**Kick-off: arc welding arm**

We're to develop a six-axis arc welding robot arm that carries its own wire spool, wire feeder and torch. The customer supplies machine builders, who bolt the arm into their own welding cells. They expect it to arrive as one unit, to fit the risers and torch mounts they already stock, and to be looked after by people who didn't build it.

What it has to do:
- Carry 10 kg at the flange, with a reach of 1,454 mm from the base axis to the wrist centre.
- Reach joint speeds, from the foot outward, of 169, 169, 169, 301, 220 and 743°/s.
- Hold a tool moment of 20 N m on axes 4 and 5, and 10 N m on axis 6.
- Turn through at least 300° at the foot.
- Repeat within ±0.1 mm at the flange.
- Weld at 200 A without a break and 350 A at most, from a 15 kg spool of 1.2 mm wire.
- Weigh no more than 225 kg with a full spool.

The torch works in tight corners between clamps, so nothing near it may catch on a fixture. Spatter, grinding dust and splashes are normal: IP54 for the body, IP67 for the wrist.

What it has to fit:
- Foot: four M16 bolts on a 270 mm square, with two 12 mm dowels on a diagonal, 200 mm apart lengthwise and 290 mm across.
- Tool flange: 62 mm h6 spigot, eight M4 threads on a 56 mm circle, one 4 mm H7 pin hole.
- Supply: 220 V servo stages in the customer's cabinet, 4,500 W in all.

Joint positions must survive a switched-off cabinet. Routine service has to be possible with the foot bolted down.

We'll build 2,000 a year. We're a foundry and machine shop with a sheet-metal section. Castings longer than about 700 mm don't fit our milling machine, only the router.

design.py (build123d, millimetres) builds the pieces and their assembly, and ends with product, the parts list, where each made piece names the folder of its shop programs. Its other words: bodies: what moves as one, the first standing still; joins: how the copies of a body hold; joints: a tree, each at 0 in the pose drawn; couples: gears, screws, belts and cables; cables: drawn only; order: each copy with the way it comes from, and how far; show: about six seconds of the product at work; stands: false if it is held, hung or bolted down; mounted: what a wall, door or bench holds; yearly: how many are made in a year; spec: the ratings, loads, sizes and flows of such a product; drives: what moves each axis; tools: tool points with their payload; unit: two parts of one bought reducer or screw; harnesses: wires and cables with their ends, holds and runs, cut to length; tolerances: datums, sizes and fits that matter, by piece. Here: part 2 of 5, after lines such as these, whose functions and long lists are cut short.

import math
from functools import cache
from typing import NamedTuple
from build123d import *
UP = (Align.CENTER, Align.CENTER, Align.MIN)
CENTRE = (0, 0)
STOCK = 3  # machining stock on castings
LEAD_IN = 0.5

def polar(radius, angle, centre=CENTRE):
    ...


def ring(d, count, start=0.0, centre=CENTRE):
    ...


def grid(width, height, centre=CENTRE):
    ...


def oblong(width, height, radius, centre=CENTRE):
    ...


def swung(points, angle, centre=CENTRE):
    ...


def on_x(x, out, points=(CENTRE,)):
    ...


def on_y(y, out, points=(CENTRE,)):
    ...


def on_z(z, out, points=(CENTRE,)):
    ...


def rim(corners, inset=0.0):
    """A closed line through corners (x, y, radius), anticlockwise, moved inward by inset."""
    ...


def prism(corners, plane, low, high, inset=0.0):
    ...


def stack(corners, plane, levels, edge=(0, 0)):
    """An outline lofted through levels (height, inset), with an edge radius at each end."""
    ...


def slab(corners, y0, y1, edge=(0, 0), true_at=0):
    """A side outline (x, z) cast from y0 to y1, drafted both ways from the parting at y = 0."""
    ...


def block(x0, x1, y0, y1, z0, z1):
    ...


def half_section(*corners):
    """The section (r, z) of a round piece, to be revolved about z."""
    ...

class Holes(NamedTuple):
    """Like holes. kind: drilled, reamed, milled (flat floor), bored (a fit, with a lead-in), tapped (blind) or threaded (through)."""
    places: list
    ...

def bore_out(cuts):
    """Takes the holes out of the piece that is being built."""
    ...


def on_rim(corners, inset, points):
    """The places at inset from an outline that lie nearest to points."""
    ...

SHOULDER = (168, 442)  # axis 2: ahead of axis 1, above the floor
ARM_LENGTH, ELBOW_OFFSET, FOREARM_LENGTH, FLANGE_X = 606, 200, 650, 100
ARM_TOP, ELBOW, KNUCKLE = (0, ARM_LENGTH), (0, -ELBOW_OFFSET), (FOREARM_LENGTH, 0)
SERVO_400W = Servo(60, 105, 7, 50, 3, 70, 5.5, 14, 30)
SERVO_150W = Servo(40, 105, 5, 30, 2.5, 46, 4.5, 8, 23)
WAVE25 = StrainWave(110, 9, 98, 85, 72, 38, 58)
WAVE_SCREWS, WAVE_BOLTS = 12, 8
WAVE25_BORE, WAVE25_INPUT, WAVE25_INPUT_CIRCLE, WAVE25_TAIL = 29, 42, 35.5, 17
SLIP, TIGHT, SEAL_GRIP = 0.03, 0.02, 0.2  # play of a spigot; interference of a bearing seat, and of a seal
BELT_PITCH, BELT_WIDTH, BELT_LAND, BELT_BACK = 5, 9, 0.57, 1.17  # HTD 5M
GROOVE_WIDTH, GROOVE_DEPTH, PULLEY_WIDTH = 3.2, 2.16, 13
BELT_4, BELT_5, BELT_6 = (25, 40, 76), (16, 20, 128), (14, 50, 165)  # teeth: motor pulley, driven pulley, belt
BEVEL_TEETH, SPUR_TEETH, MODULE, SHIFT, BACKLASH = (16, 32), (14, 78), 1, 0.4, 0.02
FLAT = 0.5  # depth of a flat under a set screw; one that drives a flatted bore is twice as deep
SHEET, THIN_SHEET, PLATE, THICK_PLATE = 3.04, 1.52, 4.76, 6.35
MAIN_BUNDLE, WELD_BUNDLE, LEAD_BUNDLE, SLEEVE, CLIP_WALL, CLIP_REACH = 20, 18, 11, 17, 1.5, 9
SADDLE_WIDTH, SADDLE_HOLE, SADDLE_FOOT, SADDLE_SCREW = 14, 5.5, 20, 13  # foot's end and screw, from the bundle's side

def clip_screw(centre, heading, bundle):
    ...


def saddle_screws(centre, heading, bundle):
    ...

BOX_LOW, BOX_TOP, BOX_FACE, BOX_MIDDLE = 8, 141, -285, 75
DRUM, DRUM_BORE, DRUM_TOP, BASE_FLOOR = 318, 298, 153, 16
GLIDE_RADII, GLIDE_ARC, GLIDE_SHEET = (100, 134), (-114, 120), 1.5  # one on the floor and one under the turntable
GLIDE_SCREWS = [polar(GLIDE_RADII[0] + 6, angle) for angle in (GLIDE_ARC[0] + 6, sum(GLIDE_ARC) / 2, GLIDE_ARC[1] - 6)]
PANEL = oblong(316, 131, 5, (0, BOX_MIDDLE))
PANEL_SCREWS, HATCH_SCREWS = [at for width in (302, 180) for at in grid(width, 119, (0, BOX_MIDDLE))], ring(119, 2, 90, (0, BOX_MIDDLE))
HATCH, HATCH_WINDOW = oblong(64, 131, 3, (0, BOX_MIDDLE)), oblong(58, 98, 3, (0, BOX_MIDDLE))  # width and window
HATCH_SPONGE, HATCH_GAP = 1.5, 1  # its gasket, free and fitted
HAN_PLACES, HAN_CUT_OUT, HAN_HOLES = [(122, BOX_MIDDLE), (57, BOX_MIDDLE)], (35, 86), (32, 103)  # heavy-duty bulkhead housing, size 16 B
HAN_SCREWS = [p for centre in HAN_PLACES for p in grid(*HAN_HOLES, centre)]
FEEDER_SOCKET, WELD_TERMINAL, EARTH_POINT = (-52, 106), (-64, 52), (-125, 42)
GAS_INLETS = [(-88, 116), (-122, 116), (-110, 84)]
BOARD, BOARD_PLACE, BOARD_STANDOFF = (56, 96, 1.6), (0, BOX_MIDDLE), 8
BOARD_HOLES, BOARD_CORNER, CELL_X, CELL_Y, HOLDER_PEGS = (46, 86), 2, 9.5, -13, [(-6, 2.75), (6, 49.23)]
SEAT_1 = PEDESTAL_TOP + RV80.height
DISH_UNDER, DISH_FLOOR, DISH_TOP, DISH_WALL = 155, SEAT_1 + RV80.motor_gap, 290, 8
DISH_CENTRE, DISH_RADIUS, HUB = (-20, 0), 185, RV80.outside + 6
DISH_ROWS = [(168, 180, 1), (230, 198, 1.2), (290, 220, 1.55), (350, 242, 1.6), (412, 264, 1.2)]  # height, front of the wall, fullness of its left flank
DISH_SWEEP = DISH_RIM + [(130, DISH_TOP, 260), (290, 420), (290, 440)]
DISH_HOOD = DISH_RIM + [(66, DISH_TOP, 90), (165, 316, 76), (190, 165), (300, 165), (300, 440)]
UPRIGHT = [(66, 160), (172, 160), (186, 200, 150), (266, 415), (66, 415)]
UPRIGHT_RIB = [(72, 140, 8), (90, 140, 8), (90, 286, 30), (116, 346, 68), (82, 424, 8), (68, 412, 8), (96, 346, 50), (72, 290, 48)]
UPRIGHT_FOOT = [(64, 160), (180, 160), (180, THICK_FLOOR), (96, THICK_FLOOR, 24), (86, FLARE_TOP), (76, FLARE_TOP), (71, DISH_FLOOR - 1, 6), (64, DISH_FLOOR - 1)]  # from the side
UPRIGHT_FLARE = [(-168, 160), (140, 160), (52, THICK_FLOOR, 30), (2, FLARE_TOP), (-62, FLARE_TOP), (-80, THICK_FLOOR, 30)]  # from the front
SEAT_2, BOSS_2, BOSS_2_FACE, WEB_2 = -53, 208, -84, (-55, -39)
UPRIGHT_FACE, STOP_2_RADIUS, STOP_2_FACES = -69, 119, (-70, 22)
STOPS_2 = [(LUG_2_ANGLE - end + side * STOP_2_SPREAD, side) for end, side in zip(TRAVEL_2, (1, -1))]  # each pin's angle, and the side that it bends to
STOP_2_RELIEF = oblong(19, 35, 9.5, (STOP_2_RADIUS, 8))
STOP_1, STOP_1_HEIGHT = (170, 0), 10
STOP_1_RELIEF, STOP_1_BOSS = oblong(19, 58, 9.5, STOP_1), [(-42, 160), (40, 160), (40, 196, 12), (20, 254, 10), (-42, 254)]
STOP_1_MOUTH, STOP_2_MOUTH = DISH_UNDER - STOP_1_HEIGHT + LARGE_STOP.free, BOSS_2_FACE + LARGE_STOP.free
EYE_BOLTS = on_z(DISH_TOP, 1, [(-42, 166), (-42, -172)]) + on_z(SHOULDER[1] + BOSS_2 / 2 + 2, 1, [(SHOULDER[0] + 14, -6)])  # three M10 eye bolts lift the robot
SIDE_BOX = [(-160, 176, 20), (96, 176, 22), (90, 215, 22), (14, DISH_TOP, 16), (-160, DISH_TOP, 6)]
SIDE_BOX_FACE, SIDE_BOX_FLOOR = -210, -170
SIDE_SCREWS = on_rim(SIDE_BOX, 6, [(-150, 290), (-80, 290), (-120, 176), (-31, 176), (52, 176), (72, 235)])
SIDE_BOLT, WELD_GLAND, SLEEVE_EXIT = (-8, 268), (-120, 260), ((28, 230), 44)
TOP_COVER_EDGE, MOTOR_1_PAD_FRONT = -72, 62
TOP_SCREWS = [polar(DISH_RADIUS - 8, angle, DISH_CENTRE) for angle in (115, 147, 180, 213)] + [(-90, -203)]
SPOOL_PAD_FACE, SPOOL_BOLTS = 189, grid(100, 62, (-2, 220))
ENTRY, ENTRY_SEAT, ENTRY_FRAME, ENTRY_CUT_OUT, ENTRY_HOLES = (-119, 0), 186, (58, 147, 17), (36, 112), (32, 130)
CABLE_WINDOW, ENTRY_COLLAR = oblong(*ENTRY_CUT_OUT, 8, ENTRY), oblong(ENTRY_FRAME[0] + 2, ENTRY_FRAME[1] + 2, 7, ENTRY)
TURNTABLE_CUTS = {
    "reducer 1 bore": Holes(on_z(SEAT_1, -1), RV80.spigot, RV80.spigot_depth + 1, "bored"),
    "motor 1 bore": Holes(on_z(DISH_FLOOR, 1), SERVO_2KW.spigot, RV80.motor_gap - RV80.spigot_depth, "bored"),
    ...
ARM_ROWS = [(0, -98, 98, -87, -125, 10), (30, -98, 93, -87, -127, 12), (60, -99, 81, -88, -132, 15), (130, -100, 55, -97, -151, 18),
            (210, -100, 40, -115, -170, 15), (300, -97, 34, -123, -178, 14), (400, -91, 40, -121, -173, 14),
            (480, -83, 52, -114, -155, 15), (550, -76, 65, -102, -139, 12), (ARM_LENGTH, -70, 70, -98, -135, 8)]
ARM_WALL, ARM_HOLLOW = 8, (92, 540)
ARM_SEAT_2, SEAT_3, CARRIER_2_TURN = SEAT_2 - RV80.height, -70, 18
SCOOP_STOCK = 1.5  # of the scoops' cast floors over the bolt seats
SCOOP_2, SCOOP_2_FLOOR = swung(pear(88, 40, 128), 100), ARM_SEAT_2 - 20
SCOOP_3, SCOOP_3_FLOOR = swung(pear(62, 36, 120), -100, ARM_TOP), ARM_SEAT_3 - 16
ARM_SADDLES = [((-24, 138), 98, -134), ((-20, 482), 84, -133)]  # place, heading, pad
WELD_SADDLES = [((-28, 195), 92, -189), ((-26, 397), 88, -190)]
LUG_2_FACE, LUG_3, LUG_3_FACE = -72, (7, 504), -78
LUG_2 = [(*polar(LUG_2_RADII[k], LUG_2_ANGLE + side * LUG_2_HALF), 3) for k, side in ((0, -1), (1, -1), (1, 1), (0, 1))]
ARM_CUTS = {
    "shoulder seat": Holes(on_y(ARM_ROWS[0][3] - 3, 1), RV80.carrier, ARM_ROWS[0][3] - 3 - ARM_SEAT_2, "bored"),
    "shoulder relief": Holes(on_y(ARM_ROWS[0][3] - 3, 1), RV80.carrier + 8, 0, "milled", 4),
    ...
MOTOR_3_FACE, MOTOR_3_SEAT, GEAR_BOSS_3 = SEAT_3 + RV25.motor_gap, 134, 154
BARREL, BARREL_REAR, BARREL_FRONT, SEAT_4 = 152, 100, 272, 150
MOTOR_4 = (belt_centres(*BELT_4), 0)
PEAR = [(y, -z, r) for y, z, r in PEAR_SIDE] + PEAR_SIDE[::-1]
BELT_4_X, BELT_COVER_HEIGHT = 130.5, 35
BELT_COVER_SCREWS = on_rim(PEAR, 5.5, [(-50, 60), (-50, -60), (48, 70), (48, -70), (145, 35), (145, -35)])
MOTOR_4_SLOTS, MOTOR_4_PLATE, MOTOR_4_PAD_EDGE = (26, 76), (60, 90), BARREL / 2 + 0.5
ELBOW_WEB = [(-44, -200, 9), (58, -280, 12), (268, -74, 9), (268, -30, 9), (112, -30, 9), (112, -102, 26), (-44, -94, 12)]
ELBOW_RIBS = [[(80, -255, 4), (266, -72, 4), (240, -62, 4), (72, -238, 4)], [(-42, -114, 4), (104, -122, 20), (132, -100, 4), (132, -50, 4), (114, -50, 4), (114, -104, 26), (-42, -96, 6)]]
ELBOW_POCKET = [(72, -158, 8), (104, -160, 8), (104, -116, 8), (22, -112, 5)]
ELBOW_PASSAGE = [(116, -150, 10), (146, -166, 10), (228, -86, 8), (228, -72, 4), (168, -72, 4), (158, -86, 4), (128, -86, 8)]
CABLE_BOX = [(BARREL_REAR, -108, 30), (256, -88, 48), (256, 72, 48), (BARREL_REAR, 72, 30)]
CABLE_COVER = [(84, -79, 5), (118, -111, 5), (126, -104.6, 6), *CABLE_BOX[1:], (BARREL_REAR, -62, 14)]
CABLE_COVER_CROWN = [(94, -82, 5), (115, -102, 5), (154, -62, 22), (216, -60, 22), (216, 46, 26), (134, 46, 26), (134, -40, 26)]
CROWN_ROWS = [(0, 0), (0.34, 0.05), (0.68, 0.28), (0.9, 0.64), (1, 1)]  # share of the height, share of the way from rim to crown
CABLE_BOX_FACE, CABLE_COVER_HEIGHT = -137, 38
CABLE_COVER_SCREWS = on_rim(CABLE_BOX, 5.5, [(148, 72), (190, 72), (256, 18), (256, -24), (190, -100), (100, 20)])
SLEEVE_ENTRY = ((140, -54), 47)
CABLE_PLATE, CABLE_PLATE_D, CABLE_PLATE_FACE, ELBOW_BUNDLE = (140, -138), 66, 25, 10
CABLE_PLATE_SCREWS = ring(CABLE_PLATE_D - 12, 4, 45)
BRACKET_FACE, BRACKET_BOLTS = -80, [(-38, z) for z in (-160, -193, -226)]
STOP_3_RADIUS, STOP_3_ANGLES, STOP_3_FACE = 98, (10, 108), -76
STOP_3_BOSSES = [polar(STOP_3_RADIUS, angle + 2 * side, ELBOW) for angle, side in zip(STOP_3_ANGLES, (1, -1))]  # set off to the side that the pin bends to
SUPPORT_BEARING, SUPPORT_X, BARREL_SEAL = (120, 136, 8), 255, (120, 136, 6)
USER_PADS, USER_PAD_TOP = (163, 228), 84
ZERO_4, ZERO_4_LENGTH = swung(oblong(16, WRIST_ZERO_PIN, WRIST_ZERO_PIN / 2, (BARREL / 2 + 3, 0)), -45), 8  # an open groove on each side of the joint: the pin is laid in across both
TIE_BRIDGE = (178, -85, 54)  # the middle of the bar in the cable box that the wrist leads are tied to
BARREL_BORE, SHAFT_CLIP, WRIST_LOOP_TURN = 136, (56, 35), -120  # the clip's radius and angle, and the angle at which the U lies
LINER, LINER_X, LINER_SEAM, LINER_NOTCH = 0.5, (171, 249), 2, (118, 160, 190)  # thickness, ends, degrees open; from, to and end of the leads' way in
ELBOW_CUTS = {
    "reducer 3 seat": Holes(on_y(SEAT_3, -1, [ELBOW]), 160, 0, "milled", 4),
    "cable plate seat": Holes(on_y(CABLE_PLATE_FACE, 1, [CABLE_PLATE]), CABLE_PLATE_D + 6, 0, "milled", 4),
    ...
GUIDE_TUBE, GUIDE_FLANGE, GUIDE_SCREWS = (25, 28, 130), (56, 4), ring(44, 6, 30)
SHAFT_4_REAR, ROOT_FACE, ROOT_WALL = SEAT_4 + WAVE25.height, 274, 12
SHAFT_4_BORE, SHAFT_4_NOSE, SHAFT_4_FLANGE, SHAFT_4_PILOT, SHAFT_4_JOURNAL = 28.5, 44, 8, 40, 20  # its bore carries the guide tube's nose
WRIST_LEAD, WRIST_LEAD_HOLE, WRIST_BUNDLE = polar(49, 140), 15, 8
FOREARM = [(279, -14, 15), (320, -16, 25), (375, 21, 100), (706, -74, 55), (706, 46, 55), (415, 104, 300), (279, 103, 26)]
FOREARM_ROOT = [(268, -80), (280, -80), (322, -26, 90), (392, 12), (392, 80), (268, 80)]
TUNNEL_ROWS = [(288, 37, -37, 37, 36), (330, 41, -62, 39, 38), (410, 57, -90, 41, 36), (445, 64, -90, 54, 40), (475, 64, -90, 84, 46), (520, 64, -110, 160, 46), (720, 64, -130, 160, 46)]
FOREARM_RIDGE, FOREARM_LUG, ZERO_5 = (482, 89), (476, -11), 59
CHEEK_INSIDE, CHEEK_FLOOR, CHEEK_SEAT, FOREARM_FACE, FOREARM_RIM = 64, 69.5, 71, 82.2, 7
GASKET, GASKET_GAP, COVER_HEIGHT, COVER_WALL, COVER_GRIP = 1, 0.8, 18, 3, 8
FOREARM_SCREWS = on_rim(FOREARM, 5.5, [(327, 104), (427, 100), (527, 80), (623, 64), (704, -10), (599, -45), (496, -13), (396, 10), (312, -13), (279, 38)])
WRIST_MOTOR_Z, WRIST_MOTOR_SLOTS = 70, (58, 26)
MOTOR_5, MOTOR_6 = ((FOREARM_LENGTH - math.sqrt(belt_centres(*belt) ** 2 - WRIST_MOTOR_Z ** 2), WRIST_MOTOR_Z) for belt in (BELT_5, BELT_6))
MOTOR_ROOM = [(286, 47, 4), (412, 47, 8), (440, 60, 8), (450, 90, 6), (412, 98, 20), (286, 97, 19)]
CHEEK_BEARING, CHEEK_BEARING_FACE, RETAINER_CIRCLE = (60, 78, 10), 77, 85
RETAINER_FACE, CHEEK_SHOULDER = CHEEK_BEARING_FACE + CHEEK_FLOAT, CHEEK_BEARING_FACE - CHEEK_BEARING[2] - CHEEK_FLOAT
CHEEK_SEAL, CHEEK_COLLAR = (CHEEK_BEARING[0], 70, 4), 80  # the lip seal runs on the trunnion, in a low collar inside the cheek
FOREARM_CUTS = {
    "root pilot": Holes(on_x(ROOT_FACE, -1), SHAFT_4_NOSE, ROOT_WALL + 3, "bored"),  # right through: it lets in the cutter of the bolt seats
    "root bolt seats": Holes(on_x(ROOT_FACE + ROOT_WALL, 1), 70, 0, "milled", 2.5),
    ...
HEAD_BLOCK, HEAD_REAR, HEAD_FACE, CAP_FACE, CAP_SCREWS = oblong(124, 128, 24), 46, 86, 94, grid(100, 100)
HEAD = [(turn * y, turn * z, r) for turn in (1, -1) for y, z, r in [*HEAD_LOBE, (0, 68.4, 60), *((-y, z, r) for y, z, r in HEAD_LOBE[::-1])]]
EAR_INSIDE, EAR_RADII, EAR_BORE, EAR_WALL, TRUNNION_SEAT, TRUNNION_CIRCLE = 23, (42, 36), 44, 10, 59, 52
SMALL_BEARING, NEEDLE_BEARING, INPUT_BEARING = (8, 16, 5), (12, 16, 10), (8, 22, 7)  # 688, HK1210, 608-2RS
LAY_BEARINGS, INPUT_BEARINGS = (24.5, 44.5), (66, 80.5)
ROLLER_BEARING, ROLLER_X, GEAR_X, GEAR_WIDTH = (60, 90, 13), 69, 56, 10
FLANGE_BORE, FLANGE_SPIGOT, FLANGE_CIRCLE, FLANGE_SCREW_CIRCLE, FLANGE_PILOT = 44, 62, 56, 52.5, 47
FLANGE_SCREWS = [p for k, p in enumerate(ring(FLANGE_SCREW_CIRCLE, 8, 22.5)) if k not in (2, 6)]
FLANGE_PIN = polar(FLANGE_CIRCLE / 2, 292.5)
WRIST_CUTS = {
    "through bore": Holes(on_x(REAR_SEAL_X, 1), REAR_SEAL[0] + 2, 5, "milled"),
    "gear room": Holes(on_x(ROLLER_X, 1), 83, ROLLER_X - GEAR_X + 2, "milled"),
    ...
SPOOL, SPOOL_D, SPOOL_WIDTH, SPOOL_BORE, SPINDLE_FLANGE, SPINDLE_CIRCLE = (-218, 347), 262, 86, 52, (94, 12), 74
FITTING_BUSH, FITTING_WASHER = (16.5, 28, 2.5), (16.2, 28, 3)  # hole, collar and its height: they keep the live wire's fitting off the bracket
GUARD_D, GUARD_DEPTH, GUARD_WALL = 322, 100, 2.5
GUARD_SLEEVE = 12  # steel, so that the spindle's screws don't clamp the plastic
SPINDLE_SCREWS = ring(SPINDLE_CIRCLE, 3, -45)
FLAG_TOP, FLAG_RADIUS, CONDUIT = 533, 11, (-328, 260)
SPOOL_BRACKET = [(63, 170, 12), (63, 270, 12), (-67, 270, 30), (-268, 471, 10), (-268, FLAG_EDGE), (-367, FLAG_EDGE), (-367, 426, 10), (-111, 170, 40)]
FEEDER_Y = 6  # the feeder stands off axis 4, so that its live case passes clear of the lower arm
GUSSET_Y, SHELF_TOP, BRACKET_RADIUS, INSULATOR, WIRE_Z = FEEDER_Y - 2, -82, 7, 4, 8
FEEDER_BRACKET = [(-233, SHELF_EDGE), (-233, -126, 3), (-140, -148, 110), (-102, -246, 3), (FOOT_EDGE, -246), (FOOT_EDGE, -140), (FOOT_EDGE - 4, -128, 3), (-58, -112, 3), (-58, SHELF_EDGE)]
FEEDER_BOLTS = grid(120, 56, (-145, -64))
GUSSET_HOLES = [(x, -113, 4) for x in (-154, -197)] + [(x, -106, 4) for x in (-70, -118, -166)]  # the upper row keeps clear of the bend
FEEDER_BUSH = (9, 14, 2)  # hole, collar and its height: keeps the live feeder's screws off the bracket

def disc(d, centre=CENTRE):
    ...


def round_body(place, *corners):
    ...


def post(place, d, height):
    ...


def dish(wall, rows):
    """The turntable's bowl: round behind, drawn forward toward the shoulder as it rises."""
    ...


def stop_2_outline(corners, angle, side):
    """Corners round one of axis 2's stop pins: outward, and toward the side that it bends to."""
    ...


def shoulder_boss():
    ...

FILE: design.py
def skirt_plan():
    """The turntable's underside: a disc, with a nose for axis 1's stop pin."""
    with BuildSketch(mode=Mode.PRIVATE) as plan:
        Circle(173)
        with Locations((150, 0)):
            Ellipse(35, 64)
    return plan.face()


@cache
def turntable_outside():
    with BuildPart() as body:
        add(dish(0, DISH_ROWS) & slab(grid(600, 240, (0, 289)), -200, 200))
        skirt = extrude(Pos(0, 0, DISH_UNDER - 8) * skirt_plan(), 44, dir=(0, 0, 1), mode=Mode.PRIVATE)
        add(skirt & slab(grid(600, 100, (0, DISH_UNDER + 44)), -200, 200))
        add(post(Pos(0, 0, SEAT_1 - 8), HUB, 70) & slab(grid(300, 100, (0, SEAT_1 + 46)), -120, 120))
        add(slab(UPRIGHT, UPRIGHT_FACE, 10))
        add(shoulder_boss())
        add(slab(SIDE_BOX, SIDE_BOX_FACE - STOCK, -60, true_at=SIDE_BOX_FACE))
        add([slab(oblong(26, 90, 12, (x, 220)), 150, SPOOL_PAD_FACE + STOCK, true_at=SPOOL_PAD_FACE) for x in {x for x, _ in SPOOL_BOLTS}])
        add(prism([(-236, -12, 14), (-180, -70), (-180, 70), (-236, 12, 14)], Plane.XY, 160, 200) & slab(oblong(64, 16, 5, (-205, 180)), -80, 80))  # zero tab of axis 1
    return body.part

@cache
def turntable_room():
    inner = dish(DISH_WALL, [(DISH_FLOOR - 1, 179, 1)] + DISH_ROWS[1:-1] + [(420, 267, 1.15)])
    with BuildPart() as room:
        add(inner & round_body(Pos(), (0, DISH_FLOOR - 1), (160, DISH_FLOOR - 1), (168, 182), (300, 182), (300, 430), (0, 430)))
        add(block(-30, 100, -190, SIDE_BOX_FLOOR + 9, DISH_UNDER, DISH_TOP + 10), mode=Mode.SUBTRACT)  # floor of the side box
        add(prism(DISH_SWEEP, Plane.XZ, -230, 230))
        add(prism(DISH_HOOD, Plane.XZ, -WEB_2[0], 230, -DISH_WALL) & block(74, 320, -230, 0, 0, 450), mode=Mode.SUBTRACT)
        add(prism([(80, 100), (300, 100), (300, 450), (80, 450), (108, 346), (80, 288)], Plane.XZ, -WEB_2[1], 1 - WEB_2[0]), mode=Mode.SUBTRACT)
        add(prism(DISH_HOOD, Plane.XZ, -WEB_2[0] - 1, 230))
        add(shoulder_boss(), mode=Mode.SUBTRACT)
        add(prism(STOP_1_BOSS, Plane.YZ, STOP_1[0] - 19, STOP_1[0] + 50), mode=Mode.SUBTRACT)
        add(slab(UPRIGHT_RIB, UPRIGHT_FACE + 2, 8, (4, 4)), mode=Mode.SUBTRACT)
        add(prism(UPRIGHT_FOOT, Plane.XZ, -230, 230) & prism(UPRIGHT_FLARE, Plane.YZ, 0, 230), mode=Mode.SUBTRACT)
        add(post(Pos(0, 0, DISH_UNDER), 176, DISH_FLOOR + STOCK - DISH_UNDER) & block(-66, MOTOR_1_PAD_FRONT, -66, 66, 0, 200), mode=Mode.SUBTRACT)
        add(prism(SIDE_BOX, Plane.XZ, -SIDE_BOX_FLOOR, 230, 11))
        add(prism(oblong(128, 92, 12, (-84, 233)), Plane.XZ, 100, 175))
        (x, z), heading = SLEEVE_EXIT
        add(prism(swung(grid(60, SLEEVE + 8, (30, 0)), heading, (x, z)), Plane.XZ, -SIDE_BOX_FLOOR, 230))
        add(prism(swung(oblong(24, 76, 6), heading, (x, z)), Plane.XZ, -SIDE_BOX_FLOOR - 16, -SIDE_BOX_FLOOR), mode=Mode.SUBTRACT)
        add(prism(oblong(20, 30, 9, (SIDE_BOLT[0], SIDE_BOLT[1] + 5)), Plane.XZ, 168, 231), mode=Mode.SUBTRACT)
        add([post(place, 14, 24) for place in on_z(DISH_TOP + STOCK, -1, TOP_SCREWS)], mode=Mode.SUBTRACT)
        add([post(place, 24, 28) for place in on_y(SPOOL_PAD_FACE, -1, SPOOL_BOLTS)], mode=Mode.SUBTRACT)
        add([post(place * Pos(0, 0, -28), 30, 28) for place in EYE_BOLTS[:2]], mode=Mode.SUBTRACT)
        add(prism(ENTRY_COLLAR, Plane.XY, DISH_UNDER, ENTRY_SEAT + STOCK), mode=Mode.SUBTRACT)
        add(prism(CABLE_WINDOW, Plane.XY, DISH_UNDER - 10, ENTRY_SEAT + 10))
        add(round_body(Pos(0, 0, SEAT_1), (0, -10), (77, -10), (77, 19), (52, 19), (52, 80), (0, 80)))
    return room.part


def shoulder_room():
    return round_body(on_y(SEAT_2, 1, [SHOULDER])[0], (0, -56), (91, -56), (93, -30), (93, -STOCK), (77, -STOCK), (77, 19), (52, 19), (52, 70), (50, 100), (0, 100))


def make_turntable():
    with BuildPart() as table:
        add(turntable_outside())
        add(turntable_room(), mode=Mode.SUBTRACT)
        add(shoulder_room(), mode=Mode.SUBTRACT)
        revolve(half_section((0, 80), (200, 80), (200, DISH_UNDER), (HUB / 2 + 1, DISH_UNDER), (HUB / 2 + 1, SEAT_1), (0, SEAT_1)), mode=Mode.SUBTRACT)
        add(prism(STOP_1_RELIEF, Plane.XY, DISH_UNDER, STOP_1_MOUTH), mode=Mode.SUBTRACT)
        add([prism(stop_2_outline(STOP_2_RELIEF, *stop), Plane.XZ, -STOP_2_MOUTH, -STOP_2_FACES[0]) for stop in STOPS_2], mode=Mode.SUBTRACT)
        add(prism(ENTRY_COLLAR, Plane.XY, ENTRY_SEAT, ENTRY_SEAT + 6, -2), mode=Mode.SUBTRACT)
        add(block(-68, MOTOR_1_PAD_FRONT + 1, -68, 68, DISH_FLOOR, DISH_FLOOR + 6), mode=Mode.SUBTRACT)
        add(block(-230, TOP_COVER_EDGE + 12, -230, 230, DISH_TOP, DISH_TOP + 10), mode=Mode.SUBTRACT)
        add([block(-200, 120, -230, SIDE_BOX_FACE, 160, 300), block(-100, 100, SPOOL_PAD_FACE, 200, 160, 300)], mode=Mode.SUBTRACT)
        bore_out(TURNTABLE_CUTS)
    return table.part


def arm_row(z):
    """The lower arm's sizes at a height, on smooth curves through its rows."""
    rates = [[(q - p) / (b[0] - a[0]) for p, q in zip(a, b)] for a, b in zip(ARM_ROWS, ARM_ROWS[1:])]
    slopes = [[0] * 6, *([2 * p * q / (p + q) if p * q > 0 else 0 for p, q in zip(a, b)] for a, b in zip(rates, rates[1:])), [0] * 6]
    k = max(i for i, row in enumerate(ARM_ROWS[:-1]) if row[0] <= z)
    step = ARM_ROWS[k + 1][0] - ARM_ROWS[k][0]
    t = (z - ARM_ROWS[k][0]) / step
    return [a + (b - a) * t * t * (3 - 2 * t) + step * t * (1 - t) * (p * (1 - t) - q * t) for a, b, p, q in zip(ARM_ROWS[k], ARM_ROWS[k + 1], slopes[k], slopes[k + 1])][1:]


def arm_section(z, wall=0):
    rear, front, inner, outer, crown = arm_row(z)
    half, peak = (front - rear) / 2 - 2, crown / 0.6
    corners = [(rear + 2, outer, 10), ((rear + front) / 2, outer - peak, 0.75 * half * half / peak), (front - 2, outer, 10), (front, inner, 10), (rear, inner, 10)]
    return Plane.XY.offset(z) * rim(corners, wall)


@cache
def arm_outside():
    with BuildPart() as body:
        loft([Face(arm_section(ARM_LENGTH * k / 24)) for k in range(25)])
        for z, way in ((0, 1), (ARM_LENGTH, -1)):
            half = Face(arm_section(z)).split(Plane.YZ, Keep.TOP)
            revolve(half, Axis((0, 0, z), (0, way, 0)), 180)
        add([stack(lug, Plane.XZ, [(-face, 0), (116, -1)]) for lug, face in ((LUG_2, LUG_2_FACE), (oblong(22, 22, 3, LUG_3), LUG_3_FACE))])
        add([stack(swung(oblong(18, 62, 6), way, at), Plane.XZ, [(-y - 17, -2), (-y, 0)]) for at, way, y in WELD_SADDLES])
    return body.part


@cache
def arm_room():
    low, high = ARM_HOLLOW
    with BuildPart() as room:
        loft([Face(arm_section(low + (high - low) * k / 16, ARM_WALL)) for k in range(17)])
        for scoop, floor in ((SCOOP_2, SCOOP_2_FLOOR), (SCOOP_3, SCOOP_3_FLOOR)):
            add(stack(scoop, Plane.XZ, [(SCOOP_STOCK - floor, 2), (200, -2)], (4, 0)))
        add([prism(swung(oblong(16, 72, 6), way, at), Plane.XZ, 95, -y) for at, way, y in ARM_SADDLES], mode=Mode.SUBTRACT)
    return room.part


def make_lower_arm():
    with BuildPart() as arm:
        add(arm_outside())
        add(arm_room(), mode=Mode.SUBTRACT)
        bore_out(ARM_CUTS)
    return arm.part


@cache
def elbow_outside():
    rear = BARREL_REAR - 5
    with BuildPart() as body:
        add(post(on_x(rear + 10, 1)[0], BARREL, 180) & slab(grid(200, 200, (BARREL_FRONT + 4 - 100, 0)), -90, 90))
        motor_pad = slab(oblong(20, MOTOR_4_PLATE[1] + 2, 2, (SEAT_4 - 8, 0)), 50, MOTOR_4[0] + 33, true_at=MOTOR_4[0])
        add(prism(PEAR, Plane.YZ, rear - 2, SEAT_4 + 5) & (slab([(rear, -90), (SEAT_4, -90), (SEAT_4, 90), (rear, 90)], -170, 170) + motor_pad))
        add(slab(ELBOW_WEB, -62, 4, (6, 0)) - stack(ELBOW_POCKET, Plane.XZ, [(50, 1), (63, 0)], (3, 0)))
        add([slab(ELBOW_RIBS[0], 0, 22, (0, 3)), slab(ELBOW_RIBS[1], 0, 20, (0, 3))])
        add(slab(disc(GEAR_BOSS_3, ELBOW), SEAT_3 - STOCK, 7))
        add(slab(oblong(132, 132, 14, ELBOW), -14, MOTOR_3_FACE + STOCK))
        add(slab(oblong(30, 106, 4, (BRACKET_FACE + 12, -193)), -60, 3))
        add(slab([(x - 2 * (x == BARREL_REAR), z, r) for x, z, r in CABLE_BOX], CABLE_BOX_FACE - STOCK, 1, true_at=CABLE_BOX_FACE))
        add(slab(disc(CABLE_PLATE_D + 2, CABLE_PLATE), 0, CABLE_PLATE_FACE + STOCK))
        add([slab(disc(28, at), STOP_3_FACE, 2, true_at=STOP_3_FACE) for at in STOP_3_BOSSES])
        add([slab(oblong(22, 44, 5, (x, USER_PAD_TOP - 22)), -62, 40, (3, 3)) for x in USER_PADS])  # pads for user equipment
    return body.part


@cache
def elbow_room():
    with BuildPart() as room:
        add(prism(CABLE_BOX, Plane.XZ, 45, -CABLE_BOX_FACE + 10, 7))
        add(post(on_x(90, 1)[0], BARREL + 1, 78), mode=Mode.SUBTRACT)
        add([post(place, 12, 28) for place in on_y(CABLE_BOX_FACE - 12, 1, CABLE_COVER_SCREWS)], mode=Mode.SUBTRACT)
        add(prism(swung(grid(68, 160, (-26, 0)), SLEEVE_ENTRY[1], SLEEVE_ENTRY[0]), Plane.XZ, -CABLE_BOX_FACE - 10, 160), mode=Mode.SUBTRACT)  # shelf for the saddle and the seals
        add(Pos(TIE_BRIDGE) * (block(-4, 4, -15, 15, -4, 20) - block(-4, 4, -7, 7, 4, 20)), mode=Mode.SUBTRACT)
        add(prism(ELBOW_PASSAGE, Plane.XZ, 3, 55))
        add(post(on_y(-10, 1, [CABLE_PLATE])[0], 38, 45))
        add(round_body(on_x(0, 1)[0], (0, 135), (54, 135), (54, SEAT_4 - STOCK), (39.5, SEAT_4 - STOCK), (39.5, 166), (BARREL_BORE / 2, 166, 5), (BARREL_BORE / 2, LINER_X[1]), (64, 251), (64, 282), (0, 282)))
        add(prism(PEAR, Plane.YZ, 90, 140, 7).cut(*[post(place, 12, 60) for place in on_x(85, 1, BELT_COVER_SCREWS)],
                                                  *[post(place, 12, 10) for place in on_x(134, 1, grid(*MOTOR_4_SLOTS, MOTOR_4))]))
        add(post(on_x(135, 1, [MOTOR_4])[0], 50, 20))
    return room.part


def elbow_gear_room():
    return round_body(on_y(SEAT_3, 1, [ELBOW])[0], (0, -28), (57, -28), (59, -2), (59, 50, 5), (52, 58), (52, 80), (50, 110), (0, 110))


def make_elbow_housing():
    with BuildPart() as housing:
        add(elbow_outside())
        add(elbow_room(), mode=Mode.SUBTRACT)
        add(elbow_gear_room(), mode=Mode.SUBTRACT)
        add([block(BARREL_FRONT, 290, -80, 80, -80, 80), block(-100, BRACKET_FACE, -70, 10, -260, -130)], mode=Mode.SUBTRACT)
        add(block(90, BARREL_REAR, -150, 170, -91, 90), mode=Mode.SUBTRACT)
        add(block(80, 270, -150, CABLE_BOX_FACE, -125, 90), mode=Mode.SUBTRACT)
        add(block(SEAT_4, SEAT_4 + 6, MOTOR_4_PAD_EDGE, 150, -50, 50), mode=Mode.SUBTRACT)
        add(prism(grid(MOTOR_3_SEAT, MOTOR_3_SEAT, ELBOW), Plane.XZ, -MOTOR_3_FACE - 5, -MOTOR_3_FACE), mode=Mode.SUBTRACT)
        add(prism(ZERO_4, Plane.YZ, BARREL_FRONT - ZERO_4_LENGTH, BARREL_FRONT), mode=Mode.SUBTRACT)
        bore_out(ELBOW_CUTS)
    return housing.part


@cache
def forearm_outside():
    with BuildPart() as body:
        add(slab(FOREARM, -FOREARM_FACE - 2, FOREARM_FACE + 2, true_at=FOREARM_FACE))
        add(post(on_x(260, 1)[0], BARREL - 2, 140) & slab([(max(x, ROOT_FACE - 3.5), *rest) for x, *rest in FOREARM_ROOT], -80, 80))
        add(slab(swung(oblong(16, 16, 5), -11, FOREARM_RIDGE), -78, 78, (2, 2)))
        add([slab(lug, -78, 78, (2, 2)) for lug in (swung(oblong(20, 16, 4), -16, FOREARM_LUG), oblong(16, 16, 5, (FOREARM_LENGTH + ZERO_5 - 2, 0)))])
        for out, seat, pad in ((-1, CHEEK_SEAT, 89), (1, CHEEK_BEARING_FACE, 92)):
            def standing(corners, low, high, inset=0, lean=1):
                return stack(corners, Plane.XZ, [(-out * low, inset), (-out * high, inset + lean * 0.035 * (high - low))])

            motor = MOTOR_6 if out > 0 else MOTOR_5
            bosses = [standing(disc(12, at), 68, 92) for at in FOREARM_SCREWS] + [standing(disc(pad, KNUCKLE), 68, seat + 2)]
            bosses += [standing(oblong(11, 38, 5.5, at), 68, CHEEK_SEAT + 2) for at in ring(WRIST_MOTOR_SLOTS[0], 2, 0, motor)]
            add(standing(FOREARM, CHEEK_FLOOR, 90, FOREARM_RIM, -1).cut(*bosses), mode=Mode.SUBTRACT)
    return body.part


@cache
def forearm_tunnel():
    with BuildPart() as tunnel:
        add(Solid.make_loft([Plane.YZ.offset(x) * rim(oblong(2 * half, top - low, r, (0, (top + low) / 2))) for x, half, low, top, r in TUNNEL_ROWS], ruled=True))
        add(post(on_y(CHEEK_SHOULDER, -1, [KNUCKLE])[0], CHEEK_COLLAR, CHEEK_SEAL[2]), mode=Mode.SUBTRACT)
    return tunnel.part


@cache
def forearm_room():
    with BuildPart() as room:
        add(prism(MOTOR_ROOM, Plane.XZ, -CHEEK_INSIDE, CHEEK_INSIDE))
        add(prism([(-CHEEK_INSIDE, 18, 4), (-41, 18, 3), (-35, 31, 20), (-22, 42, 3), (-22, 55), (-CHEEK_INSIDE, 55)], Plane.YZ, ROOT_FACE + ROOT_WALL, 322))
        add([prism(oblong(46, 43, 4, at), Plane.XZ, -76, 76) for at in (MOTOR_5, MOTOR_6)])
        add([prism(oblong(26, 14, 2, (x - 23, z)), Plane.XZ, -76, 76) for x, z in (MOTOR_5, MOTOR_6)])  # lets the motors' sockets pass
    return room.part


def make_forearm():
    with BuildPart() as forearm:
        add(forearm_outside())
        add(forearm_tunnel(), mode=Mode.SUBTRACT)
        add(forearm_room(), mode=Mode.SUBTRACT)
        add([block(260, 720, FOREARM_FACE, 90, -90, 120), block(260, 720, -90, -FOREARM_FACE, -90, 120), block(260, ROOT_FACE, -80, 80, -80, 80)], mode=Mode.SUBTRACT)
        for out, motor in ((-1, MOTOR_5), (1, MOTOR_6)):
            add([prism(oblong(12, 39, 6, at), Plane.XZ, -out * CHEEK_SEAT, -out * 80) for at in ring(WRIST_MOTOR_SLOTS[0], 2, 0, motor)], mode=Mode.SUBTRACT)
        add(prism(ZERO_4, Plane.YZ, ROOT_FACE, ROOT_FACE + ZERO_4_LENGTH), mode=Mode.SUBTRACT)
        bore_out(FOREARM_CUTS)
    return forearm.part


@cache
def wrist_outside():
    front = HEAD_FACE + 2
    with BuildPart() as body:
        levels = [(HEAD_REAR, 0.9), (front, 0)]
        add(stack(HEAD_BLOCK, Plane.YZ, levels, (14, 0)))
        add(block(HEAD_REAR, front, -37, 37, -70, 70) - stack(HEAD, Plane.YZ, levels), mode=Mode.SUBTRACT)
        for out, r in zip((-1, 1), EAR_RADII):
            side = prism([(-r, -r, r - 2), (70, -r - 2.4), (70, r + 2.4), (-r, r, r - 2)], Plane.XZ, -70, 70)
            plan = [(-50, out * (EAR_INSIDE + 2)), (70, out * (EAR_INSIDE - 0.5)), (70, out * 61), (-50, out * 59.2)]
            add(side & prism(plan[::out], Plane.XY, -60, 60))
    return body.part


def wrist_room():
    return round_body(on_x(0, 1)[0], (0, 30), (21, 30), (22, GEAR_X), (38.5, GEAR_X, 2), (39.5, ROLLER_X + 2), (42, ROLLER_X + 2), (43, 95), (0, 95))


def make_wrist_housing():
    with BuildPart() as housing:
        add(wrist_outside())
        add(wrist_room(), mode=Mode.SUBTRACT)
        split(bisect_by=Plane.YZ.offset(HEAD_FACE), keep=Keep.BOTTOM)
        bore_out(WRIST_CUTS)
    return housing.part


# ================================================================ covers: joint face on z = 0
COVER_STOCK, BELT_COVER_PAD = 0.8, 6
BELT_COVER_CUTS = {"guide tube bore": Holes(on_z(BELT_COVER_HEIGHT, 1), GUIDE_TUBE[1] + 0.1, BELT_COVER_PAD + 1, "bored"),
                   "guide tube screws": Holes(on_z(BELT_COVER_HEIGHT, 1, GUIDE_SCREWS), 4, BELT_COVER_PAD, "threaded")}


def with_screw_seats(outside, room, corners, screws, height):
    """A cover's two skins, with a notch for each screw's head, a boss under it and a cored hole."""
    outward = [math.degrees(math.atan2(b[1] - a[1], b[0] - a[0])) for a, b in zip(screws, on_rim(corners, -20, screws))]
    notches = [stack(swung(oblong(20, 8, 4, (6, 0)), angle, at), Plane.XY, [(COVER_GRIP, 0), (height + 1, -0.02 * height)]) for at, angle in zip(screws, outward)]
    bosses = [Solid.make_cone(5.8, 5.8 + 0.03 * height, height + 3).moved(place) for place in on_z(-3, 1, screws)]
    return outside.cut(*notches), room.cut(*bosses) + [Solid.make_cone(2.45, 2.2, COVER_GRIP + 3).moved(place) for place in on_z(-2, 1, screws)]


def finished_cover(skins, cuts=None):
    with BuildPart() as cover:
        add(skins[0])
        add(skins[1], mode=Mode.SUBTRACT)
        split(bisect_by=Plane.XY)
        bore_out(cuts or {})
    return cover.part


@cache
def forearm_cover_skins():
    outside = stack(FOREARM, Plane.XY, [(-COVER_STOCK, 0), (COVER_HEIGHT, 0.8)], (0, 12))
    room = stack(FOREARM, Plane.XY, [(-2, 3.5), (COVER_HEIGHT - COVER_WALL, 4.3)], (0, 9))
    return with_screw_seats(outside, room, FOREARM, FOREARM_SCREWS, COVER_HEIGHT)


def make_right_forearm_cover():
    return finished_cover(forearm_cover_skins())


def make_left_forearm_cover():
    with BuildPart() as cover:
        add(make_right_forearm_cover())
        mirror(about=Plane.XZ, mode=Mode.REPLACE)
    return cover.part


@cache
def belt_cover_skins():
    outside = stack(PEAR, Plane.XY, [(-COVER_STOCK, 0), (BELT_COVER_HEIGHT, 2)], (0, 16))
    room = stack(PEAR, Plane.XY, [(-2, 3.4), (BELT_COVER_HEIGHT - COVER_WALL, 5.2)], (0, 13))
    pad = Pos(0, 0, BELT_COVER_HEIGHT - BELT_COVER_PAD)
    room = room - pad * Solid.make_cone(27, 28, 6) + pad * Pos(0, 0, -1) * Solid.make_cone(13, 12.7, 8)
    return with_screw_seats(outside, room, PEAR, BELT_COVER_SCREWS, BELT_COVER_HEIGHT)


def make_belt_cover():
    return finished_cover(belt_cover_skins(), BELT_COVER_CUTS)


SLEEVE_MOUTH = Pos(*SLEEVE_ENTRY[0]) * Rot(0, 0, SLEEVE_ENTRY[1])


@cache
def cable_cover_skins():
    def dome(wall, low):
        top = CABLE_COVER_HEIGHT - wall
        return Solid.make_loft([Plane.XY.offset(low + (top - low) * height) * rim([[p + (q - p) * share for p, q in zip(*ends)] for ends in zip(CABLE_COVER, CABLE_COVER_CROWN)], wall)
                                for height, share in CROWN_ROWS])

    half = SLEEVE / 2 + 2.5
    arch = [(-half, -2), (half, -2), (half - 1, SLEEVE + 2.5, half - 2), (1 - half, SLEEVE + 2.5, half - 2)]
    mouth = prism(arch, Plane.YZ, -62, -44).moved(SLEEVE_MOUTH)
    return with_screw_seats(dome(0, -COVER_STOCK), dome(3.4, -2) + mouth, CABLE_BOX, CABLE_COVER_SCREWS, CABLE_COVER_HEIGHT)


def make_cable_cover():
    return finished_cover(cable_cover_skins())


def cover_gasket(corners, screws, opening=None):
    with BuildPart() as gasket:
        with BuildSketch():
            add(Face(rim(corners), [rim(opening or corners, 6)]))
            with Locations(*screws):
                Circle(5.3)
                Circle(2.15, mode=Mode.SUBTRACT)
        extrude(amount=GASKET)
    return gasket.part


def make_forearm_gasket():
    return cover_gasket(FOREARM, FOREARM_SCREWS)


def make_belt_cover_gasket():
    return cover_gasket(PEAR, BELT_COVER_SCREWS)


def make_cable_cover_gasket():  # it also covers the shelf that the sleeve's seals stand on
    return cover_gasket(CABLE_BOX, CABLE_COVER_SCREWS, [(143.5, -102.4, 8), *CABLE_BOX[1:], (BARREL_REAR, -60.5, 8)])


SEAL_FOAM, SEAL_PLACES = 10, (-48, -38)  # thickness; from the saddle
SLEEVE_SEAL_SIDE = [(4, SLEEVE - 1, 4), (SLEEVE / 2 - 0.5, SLEEVE - 6, 4), (SLEEVE / 2 - 0.5, 5, 4), (2, 0), (22, 0), (20, 21, 30), (13, 36, 6)]

SLEEVE_SEAL = SLEEVE_SEAL_SIDE + [(-x, *rest) for x, *rest in SLEEVE_SEAL_SIDE[::-1]]


def make_sleeve_seal():  # closed-cell sponge: two are squeezed into the cable cover's nose, round the sleeve
    return sheet_piece(SLEEVE_SEAL, SEAL_FOAM)


def make_cable_plate_gasket():
    return sheet_piece(disc(CABLE_PLATE_D), GASKET, [(*at, 4.3) for at in CABLE_PLATE_SCREWS] + [(0, 0, 40)])


def make_connector_plate_gasket():
    return sheet_piece(PANEL, GASKET, [(*at, 5.3) for at in PANEL_SCREWS + HATCH_SCREWS], [oblong(288, 108, 3, (0, BOX_MIDDLE))])


def make_battery_hatch_gasket():  # closed-cell sponge, soft enough to seal between the hatch's two screws
    return sheet_piece(HATCH, HATCH_SPONGE, [(*at, 5.3) for at in HATCH_SCREWS], [HATCH_WINDOW])


GUARD_SPRUE = Holes(on_z(0, -1), 8, GUARD_WALL + 1)  # drilled out, so that the back lies flat


def guard_section(wall, top):
    r = GUARD_D / 2 - wall
    return half_section((0, wall), (r - 2.5, wall, 10 - wall), (r, top), (0, top))


def make_spool_guard():
    with BuildPart() as guard:
        revolve(guard_section(0, GUARD_DEPTH))
        revolve(guard_section(GUARD_WALL, GUARD_DEPTH + 1), mode=Mode.SUBTRACT)
        add(guard_wire_slot(), mode=Mode.SUBTRACT)
        bore_out({"sprue": GUARD_SPRUE})
        with Locations(*SPINDLE_SCREWS):
            Hole(GUARD_SLEEVE / 2 + 0.25)
    return guard.part


def guard_wire_slot():
    """The notch in the guard's rim that the wire leaves by."""
    return prism([(-58, 14, 6), (58, 14, 6), (66, GUARD_DEPTH + 2), (-66, GUARD_DEPTH + 2)], Plane.XZ, 60, GUARD_D / 2).rotate(Axis.Z, -50)


# ================================================================ sheet metal: the flat lies on z = 0
class Flange(NamedTuple):
    """A leg bent square on the edge from start to end; holes are (along the edge, beyond the bend, diameter)."""
    start: tuple
    end: tuple
    radius: float
    way: int
    length: float
    holes: list


FLAG_BEND = SPOOL_PAD_FACE + THICK_PLATE + FLAG_RADIUS
GUSSET_BEND = GUSSET_Y - PLATE - BRACKET_RADIUS
SPOOL_BRACKET_HOLES = [(*at, 11) for at in SPOOL_BOLTS] + [(SPOOL[0] + x, SPOOL[1] - y, 9) for x, y in SPINDLE_SCREWS]
SPOOL_BRACKET_FLANGES = [Flange(SPOOL_BRACKET[4], SPOOL_BRACKET[5], FLAG_RADIUS, -1, 77, [(SPOOL_BRACKET[4][0] - CONDUIT[0], CONDUIT[1] - FLAG_BEND, FITTING_BUSH[0])])]
FEEDER_BRACKET_FLANGES = [
    Flange(FEEDER_BRACKET[4], FEEDER_BRACKET[5], BRACKET_RADIUS, 1, 48, [(z - FEEDER_BRACKET[4][1], GUSSET_BEND - y, 9) for y, z in BRACKET_BOLTS]),
    Flange(FEEDER_BRACKET[-1], FEEDER_BRACKET[0], BRACKET_RADIUS, 1, 95, [(FEEDER_BRACKET[-1][0] - x, GUSSET_BEND - FEEDER_Y - y, FEEDER_BUSH[0]) for x, y in FEEDER_BOLTS])]


def flange_outline(flange):
    width = math.dist(flange.start, flange.end)
    return [(0, 0), (width, 0), (width, flange.length, 6), (0, flange.length, 6)]


def sheet_piece(corners, thickness, holes=(), windows=(), flanges=(), cuts=None):
    with BuildPart() as piece:
        with BuildSketch():
            add(Face(rim(corners), [rim(window) for window in windows]))
            for x, y, d in holes:
                with Locations((x, y)):
                    Circle(d / 2, mode=Mode.SUBTRACT)
        extrude(amount=thickness)
        for flange in flanges:
            along = (Vector(*flange.end) - Vector(*flange.start)).normalized()
            edge = Plane(Vector(*flange.start), along, (0, 0, -1))
            hinge = Axis((*flange.start, thickness + flange.radius if flange.way > 0 else -flange.radius), -along * flange.way)
            leg = prism(flange_outline(flange), edge, -thickness, 0)
            revolve(leg.faces().sort_by(Axis(edge.origin, edge.y_dir))[0], hinge, 90)
            add(leg.cut(*[post(edge.location * Pos(u, v, -thickness), d, thickness) for u, v, d in flange.holes]).rotate(hinge, 90))
        bore_out(cuts or {})
    return piece.part


def make_spool_bracket():
    return sheet_piece(SPOOL_BRACKET, THICK_PLATE, SPOOL_BRACKET_HOLES, flanges=SPOOL_BRACKET_FLANGES)


def make_feeder_bracket():
    return sheet_piece(FEEDER_BRACKET, PLATE, GUSSET_HOLES, flanges=FEEDER_BRACKET_FLANGES)


def make_feeder_insulator():
    return sheet_piece(oblong(150, 96, 5, (-138, -60)), INSULATOR, [(*at, 6.6) for at in FEEDER_BOLTS])


def make_glide_sheet():  # the loops of axis 1 roll on it
    with BuildPart() as sheet:
        with BuildSketch() as plan:
            Circle(GLIDE_RADII[1])
            Circle(GLIDE_RADII[0], mode=Mode.SUBTRACT)
            add(Face(rim([CENTRE, *(polar(DRUM, angle) for angle in (GLIDE_ARC[1], 180, GLIDE_ARC[0]))])), mode=Mode.SUBTRACT)
            fillet(plan.vertices().filter_by(lambda corner: corner.X < 0), 4)
            with Locations(*GLIDE_SCREWS):
                Circle(2.4, mode=Mode.SUBTRACT)
        extrude(amount=GLIDE_SHEET)
    return sheet.part


def make_barrel_liner():  # sprung into the barrel, it keeps the wrist leads off the raw casting and out of the cable box
    (low, high), (first, last, end) = LINER_X, LINER_NOTCH
    with BuildPart() as liner:
        revolve(half_section(*grid(LINER, high - low, ((BARREL_BORE - LINER) / 2, (low + high) / 2))), revolution_arc=360 - LINER_SEAM)
        add(prism([CENTRE, polar(BARREL_BORE, first), polar(BARREL_BORE, last)], Plane.XY, low, end), mode=Mode.SUBTRACT)
    return liner.part


def sheet_threads(points, size, thickness):
    return Holes(on_z(thickness, 1, points), size, thickness, "threaded")


PANEL_CUTS = {"socket screws": sheet_threads(HAN_SCREWS + ring(44, 2, 90, WELD_TERMINAL), 4, PLATE),
              "feeder socket screws": sheet_threads(grid(31, 31, FEEDER_SOCKET), 3, PLATE),
              "earth screw": sheet_threads([EARTH_POINT], 5, PLATE)}
HATCH_CUTS = {"board standoffs": sheet_threads(grid(*BOARD_HOLES, BOARD_PLACE), 3, SHEET)}


def make_connector_plate():
    holes = [(*FEEDER_SOCKET, 26), (*WELD_TERMINAL, 26)] + [(*at, 12.5) for at in GAS_INLETS] + [(*at, 5.5) for at in PANEL_SCREWS + HATCH_SCREWS]
    return sheet_piece(PANEL, PLATE, holes, [HATCH_WINDOW] + [oblong(*HAN_CUT_OUT, 3, at) for at in HAN_PLACES], cuts=PANEL_CUTS)


def make_battery_hatch():  # carries the board, so that two screws bring the cells out
    return sheet_piece(HATCH, SHEET, [(*at, 5.5) for at in HATCH_SCREWS], cuts=HATCH_CUTS)


def make_side_plate():
    return sheet_piece(SIDE_BOX, SHEET, [(*at, 4.5) for at in SIDE_SCREWS] + [(*SIDE_BOLT, 9), (*WELD_GLAND, 25.5)])


def make_turntable_cover():
    with BuildPart() as cover:
        with BuildSketch() as plan:
            with Locations(DISH_CENTRE):
                Circle(DISH_RADIUS)
            add(Face(rim([(SIDE_BOX[0][0], SIDE_BOX_FACE), (0, SIDE_BOX_FACE), (0, 0), (SIDE_BOX[0][0], 0)])))
            split(bisect_by=Plane.YZ.offset(TOP_COVER_EDGE), keep=Keep.BOTTOM)
            fillet([v for v in plan.vertices() if v.X > TOP_COVER_EDGE - 1 or v.Y < SIDE_BOX_FACE + 1], 4)
            with Locations(*TOP_SCREWS):
                Circle(2.25, mode=Mode.SUBTRACT)
        extrude(amount=THIN_SHEET)
    return cover.part


def make_cable_plate():
    return sheet_piece(disc(CABLE_PLATE_D), SHEET, [(*at, 4.5) for at in CABLE_PLATE_SCREWS] + [(0, 0, 20.5)])


def make_bearing_retainer():
    return sheet_piece(disc(92), THIN_SHEET, [(*at, 3.4) for at in ring(RETAINER_CIRCLE, 4, 45)] + [(0, 0, 73)])


MOTOR_4_PLATE_CUTS = {"motor screws": sheet_threads(ring(SERVO_400W.circle, 4, 45), 5, THICK_PLATE)}
WRIST_MOTOR_PLATE_CUTS = {"motor screws": sheet_threads(ring(SERVO_150W.circle, 4, 45), 4, PLATE)}


def make_motor_4_plate():  # the slots let the belt be tightened
    return sheet_piece(oblong(*MOTOR_4_PLATE, 10), THICK_PLATE, [(0, 0, SERVO_400W.spigot + 0.3)], [oblong(7.8, 4.8, 2.4, at) for at in grid(*MOTOR_4_SLOTS)], cuts=MOTOR_4_PLATE_CUTS)


def make_wrist_motor_plate():  # the slots let the belt be tightened
    return sheet_piece(oblong(72, 41, 7), PLATE, [(0, 0, SERVO_150W.spigot + 0.3)], [oblong(7.8, 4.8, 2.4, at) for at in grid(*WRIST_MOTOR_SLOTS)], cuts=WRIST_MOTOR_PLATE_CUTS)


def saddle(bundle):
    r, t = bundle / 2, THIN_SHEET
    half = [(r + SADDLE_FOOT, 0), (r + SADDLE_FOOT, t), (r + t, t, t), (r + t, bundle + t, r + t)]
    inside = [(-r, 0, 2 * t), (-r, bundle, r), (r, bundle, r), (r, 0, 2 * t)]
    with BuildPart() as strap:
        extrude(Plane.YZ * Face(rim(half + [(-y, *rest) for y, *rest in half[::-1]] + inside)), SADDLE_WIDTH / 2, both=True)
        with Locations(*saddle_screws(CENTRE, 0, bundle)):
            Hole(SADDLE_HOLE / 2)
    return strap.part


def make_sleeve_saddle():
    return saddle(SLEEVE)


def make_weld_cable_saddle():
    return saddle(WELD_BUNDLE)


# ================================================================ turned and milled pieces: the axis is z
SHAFT_4_LENGTH = ROOT_FACE - SHAFT_4_REAR
SHAFT_4_CUTS = {"reducer bolts": Holes(on_z(0, -1, ring(WAVE25.output_circle, WAVE_BOLTS)), 5.5, SHAFT_4_FLANGE + 1),
                "driver holes": Holes(on_z(SHAFT_4_LENGTH, 1, ring(WAVE25.output_circle, WAVE_BOLTS)), 10, SHAFT_4_LENGTH - SHAFT_4_FLANGE - 2),
                "bolt seats": Holes(on_z(SHAFT_4_FLANGE + 2, 1, ring(WAVE25.output_circle, WAVE_BOLTS)), 10, 2, "milled", SHAFT_4_LENGTH - SHAFT_4_FLANGE - 2),
                "forearm bolts": Holes(on_z(SHAFT_4_LENGTH, 1, ring(WAVE25.output_circle, WAVE_BOLTS, 22.5)), 6, SHAFT_4_JOURNAL, "tapped"),
                "clip screw": Holes(on_z(SHAFT_4_LENGTH, 1, [clip_screw(polar(*SHAFT_CLIP), SHAFT_CLIP[1] + 90, WRIST_BUNDLE)]), 5, SHAFT_4_JOURNAL, "threaded"),
                "lead hole": Holes(on_z(SHAFT_4_LENGTH, 1, [WRIST_LEAD]), WRIST_LEAD_HOLE, SHAFT_4_JOURNAL + 1)}
SHAFT_CLIP_SEAT = Rot(0, 0, SHAFT_CLIP[1]) * Plane((SHAFT_CLIP[0], 0, SHAFT_4_LENGTH - SHAFT_4_JOURNAL), (0, -1, 0), (0, 0, -1)).location


def forearm_shaft_section():
    bore, pilot, journal, front, c = SHAFT_4_BORE / 2, (SHAFT_4_PILOT - SLIP) / 2, (SUPPORT_BEARING[0] + TIGHT / 2) / 2, SHAFT_4_LENGTH, LEAD_IN
    nose, drum, back, track, collar = (SHAFT_4_NOSE - SLIP) / 2, WAVE25.output / 2, front - SHAFT_4_JOURNAL, BARREL_SEAL[0] / 2, SUPPORT_X + SUPPORT_BEARING[2] - SHAFT_4_REAR
    return {"rear": [(pilot - c, -2), (pilot, c - 2), (pilot, 0), (drum, 0), (drum, back)],
            "seat": [(journal - c, back), (journal, back + c), (journal, collar), (track + 2.5, collar)],
            "front": [(track + 2.5, collar + 1.5), (track, collar + 1.5), (track, front - 1), (track - 1, front), (nose, front), (nose, front + 3 - c), (nose - c, front + 3)],
            "bore": [(bore + 3, front + 3), (bore + 1, front + 1), (bore, front - 3), (bore, c - 2), (bore + c, -2)]}


def turned_piece(section, cuts=None):
    """A piece revolved from the stretches of its section, and drilled."""
    with BuildPart() as piece:
        revolve(half_section(*[corner for stretch in section.values() for corner in stretch]))
        bore_out(cuts or {})
    return piece.part


def make_forearm_shaft():  # its smooth waist is the inner wall of the wrist leads' loop
    return turned_piece(forearm_shaft_section(), SHAFT_4_CUTS)


GUIDE_TUBE_CUTS = {"screw holes": Holes(on_z(GUIDE_FLANGE[1], 1, GUIDE_SCREWS), 4.5, GUIDE_FLANGE[1] + 1)}


def guide_tube_section():
    (bore, outside, length), (flange, thick) = GUIDE_TUBE, GUIDE_FLANGE
    return {"outside": [(outside / 2 - LEAD_IN, -length), (outside / 2, LEAD_IN - length), (outside / 2, 0), (flange / 2, 0), (flange / 2, thick)],
            "mouth": [(bore / 2 + 2.5, thick), (bore / 2 + 1, thick - 1.5), (bore / 2, 0)], "bore": [(bore / 2, -length)]}


def make_guide_tube():
    return turned_piece(guide_tube_section(), GUIDE_TUBE_CUTS)


def pulley_radius(teeth):
    return teeth * BELT_PITCH / (2 * math.pi) - BELT_LAND


def pulley_sketch(teeth):
    with BuildSketch() as wheel:
        Circle(pulley_radius(teeth))
        with PolarLocations(pulley_radius(teeth), teeth):
            SlotOverall(2 * GROOVE_DEPTH, GROOVE_WIDTH, mode=Mode.SUBTRACT)
    return wheel.sketch


def flatted(d, play=0.0):
    """A shaft's section with its flat toward +x."""
    with BuildSketch() as section:
        Circle((d + play) / 2)
        split(bisect_by=Plane.YZ.offset((d + play) / 2 - 2 * FLAT), keep=Keep.BOTTOM)
        fillet(section.vertices().group_by(Axis.X)[-1], 1.5)
    return section.sketch


PULLEY_4_WEB, PULLEY_6_WEB, PULLEY_6_RECESS = 9, 5.5, 66
PULLEY_4_CUTS = {"screw holes": Holes(on_z(0, -1, ring(WAVE25_INPUT_CIRCLE, 6)), 3.4, PULLEY_4_WEB + 1)}


def make_axis_4_pulley():
    with BuildPart() as pulley:
        extrude(pulley_sketch(BELT_4[1]), PULLEY_WIDTH)
        Hole(WAVE25_BORE / 2)
        bore_out({"pilot": Holes(on_z(PULLEY_WIDTH, 1), WAVE25_INPUT, PULLEY_WIDTH - PULLEY_4_WEB, "bored"), **PULLEY_4_CUTS})
    return pulley.part


PULLEY_6_HUB = (10.4, 0.5)


def make_axis_6_pulley():  # cupped over the trunnion's nose, so that the belt pulls in line with a bearing
    with BuildPart() as pulley:
        extrude(pulley_sketch(BELT_6[1]), PULLEY_WIDTH)
        with Locations((0, 0, PULLEY_6_WEB)):
            Cylinder(PULLEY_6_RECESS / 2, PULLEY_WIDTH, align=UP, mode=Mode.SUBTRACT)
            Cylinder(PULLEY_6_HUB[0] / 2, PULLEY_6_HUB[1], align=UP)
        extrude(flatted(INPUT_BEARING[0], SLIP), PULLEY_WIDTH, mode=Mode.SUBTRACT)
    return pulley.part


def tooth_flank(teeth, shift, backlash):
    """Radius and half angle of an involute tooth, from root to tip."""
    pressure = math.radians(20)
    pitch = MODULE * teeth / 2
    base, root, tip = pitch * math.cos(pressure), pitch + MODULE * (shift - 1.25), pitch + MODULE * (shift + 1)
    at_base = (MODULE * (math.pi / 2 + 2 * shift * math.tan(pressure)) - backlash) / (2 * pitch) + math.tan(pressure) - pressure
    rolls = [(r, math.acos(min(base / r, 1))) for r in (root + (tip - root) * k / 5 for k in range(6))]
    return [(r, math.degrees(at_base - math.tan(roll) + roll)) for r, roll in rolls]


def gear_face(teeth, shift):
    flank, edges = tooth_flank(teeth, shift, BACKLASH), []
    flank[0] = (flank[0][0], flank[0][1] + math.degrees(0.18 * MODULE / flank[0][0]))  # root radius
    for k in range(teeth):
        at = 360 * k / teeth
        rising, falling = [polar(r, at - a) for r, a in flank], [polar(r, at + a) for r, a in flank[::-1]]
        edges += [Edge.make_spline([Vector(p) for p in rising]), Edge.make_three_point_arc(rising[-1], polar(flank[-1][0], at), falling[0]),
                  Edge.make_spline([Vector(p) for p in falling]), Edge.make_line(falling[-1], polar(flank[0][0], at + 360 / teeth - flank[0][1]))]
    return Face(Wire(edges))


PINION_END, BEVEL_SCREW, PINION_FLAT, PINION_TEETH = 7.5, 15, 19, (GEAR_X - 1, GEAR_X + GEAR_WIDTH + 1)


def pinion_shaft_profile():
    end, seat, race = (SMALL_BEARING[0] - TIGHT) / 2, (SMALL_BEARING[0] + TIGHT / 5) / 2, NEEDLE_BEARING[0] / 2
    step, collar = LAY_BEARINGS[0], LAY_BEARINGS[0] + SMALL_BEARING[2]
    return [(end - LEAD_IN, PINION_END), (end, PINION_END + LEAD_IN), (end, step), (seat, step), (seat, collar), (race, collar), (race, PINION_TEETH[0])]


def make_pinion_shaft():  # z is measured from axis 5
    r = SMALL_BEARING[0] / 2
    with BuildPart() as shaft:
        revolve(half_section((0, PINION_END), *pinion_shaft_profile(), (0, PINION_TEETH[0])))
        extrude(Pos(0, 0, PINION_TEETH[0]) * gear_face(SPUR_TEETH[0], SHIFT), PINION_TEETH[1] - PINION_TEETH[0], dir=(0, 0, 1))
        add(block(r - 2 * FLAT, r + 1, -r, r, PINION_END, PINION_FLAT), mode=Mode.SUBTRACT)  # driven by the bevel wheel
    return shaft.part


ROLLER_FRONT, ROLLER_SHOULDER = ROLLER_X + ROLLER_BEARING[2], 68
RING_GAP, PILOT_DEPTH, ROLLER_SEAT = 0.5, 4, ROLLER_BEARING[0] - TIGHT / 4  # the gap between gear and flange never closes, so the screws bear on the inner ring
GEAR_FRONT, PILOT_FLOOR = ROLLER_FRONT - RING_GAP, ROLLER_FRONT - PILOT_DEPTH
OUTPUT_GEAR_CUTS = {"flange screws": Holes(on_z(GEAR_FRONT, 1, FLANGE_SCREWS), 3, 8, "tapped")}
FLANGE_GRIP = 14
TOOL_FLANGE_CUTS = {"screw pockets": Holes(on_z(FLANGE_X, 1, FLANGE_SCREWS), 6, FLANGE_X - ROLLER_FRONT - FLANGE_GRIP, "milled"),
                    "screw holes": Holes(on_z(ROLLER_FRONT + FLANGE_GRIP, 1, FLANGE_SCREWS), 3.4, FLANGE_GRIP + 0.5),
                    "tool screws": Holes(on_z(FLANGE_X, 1, ring(FLANGE_CIRCLE, 8)), 4, 8, "tapped"),
                    "pin hole": Holes(on_z(FLANGE_X, 1, [FLANGE_PIN]), 4, 6, "reamed")}
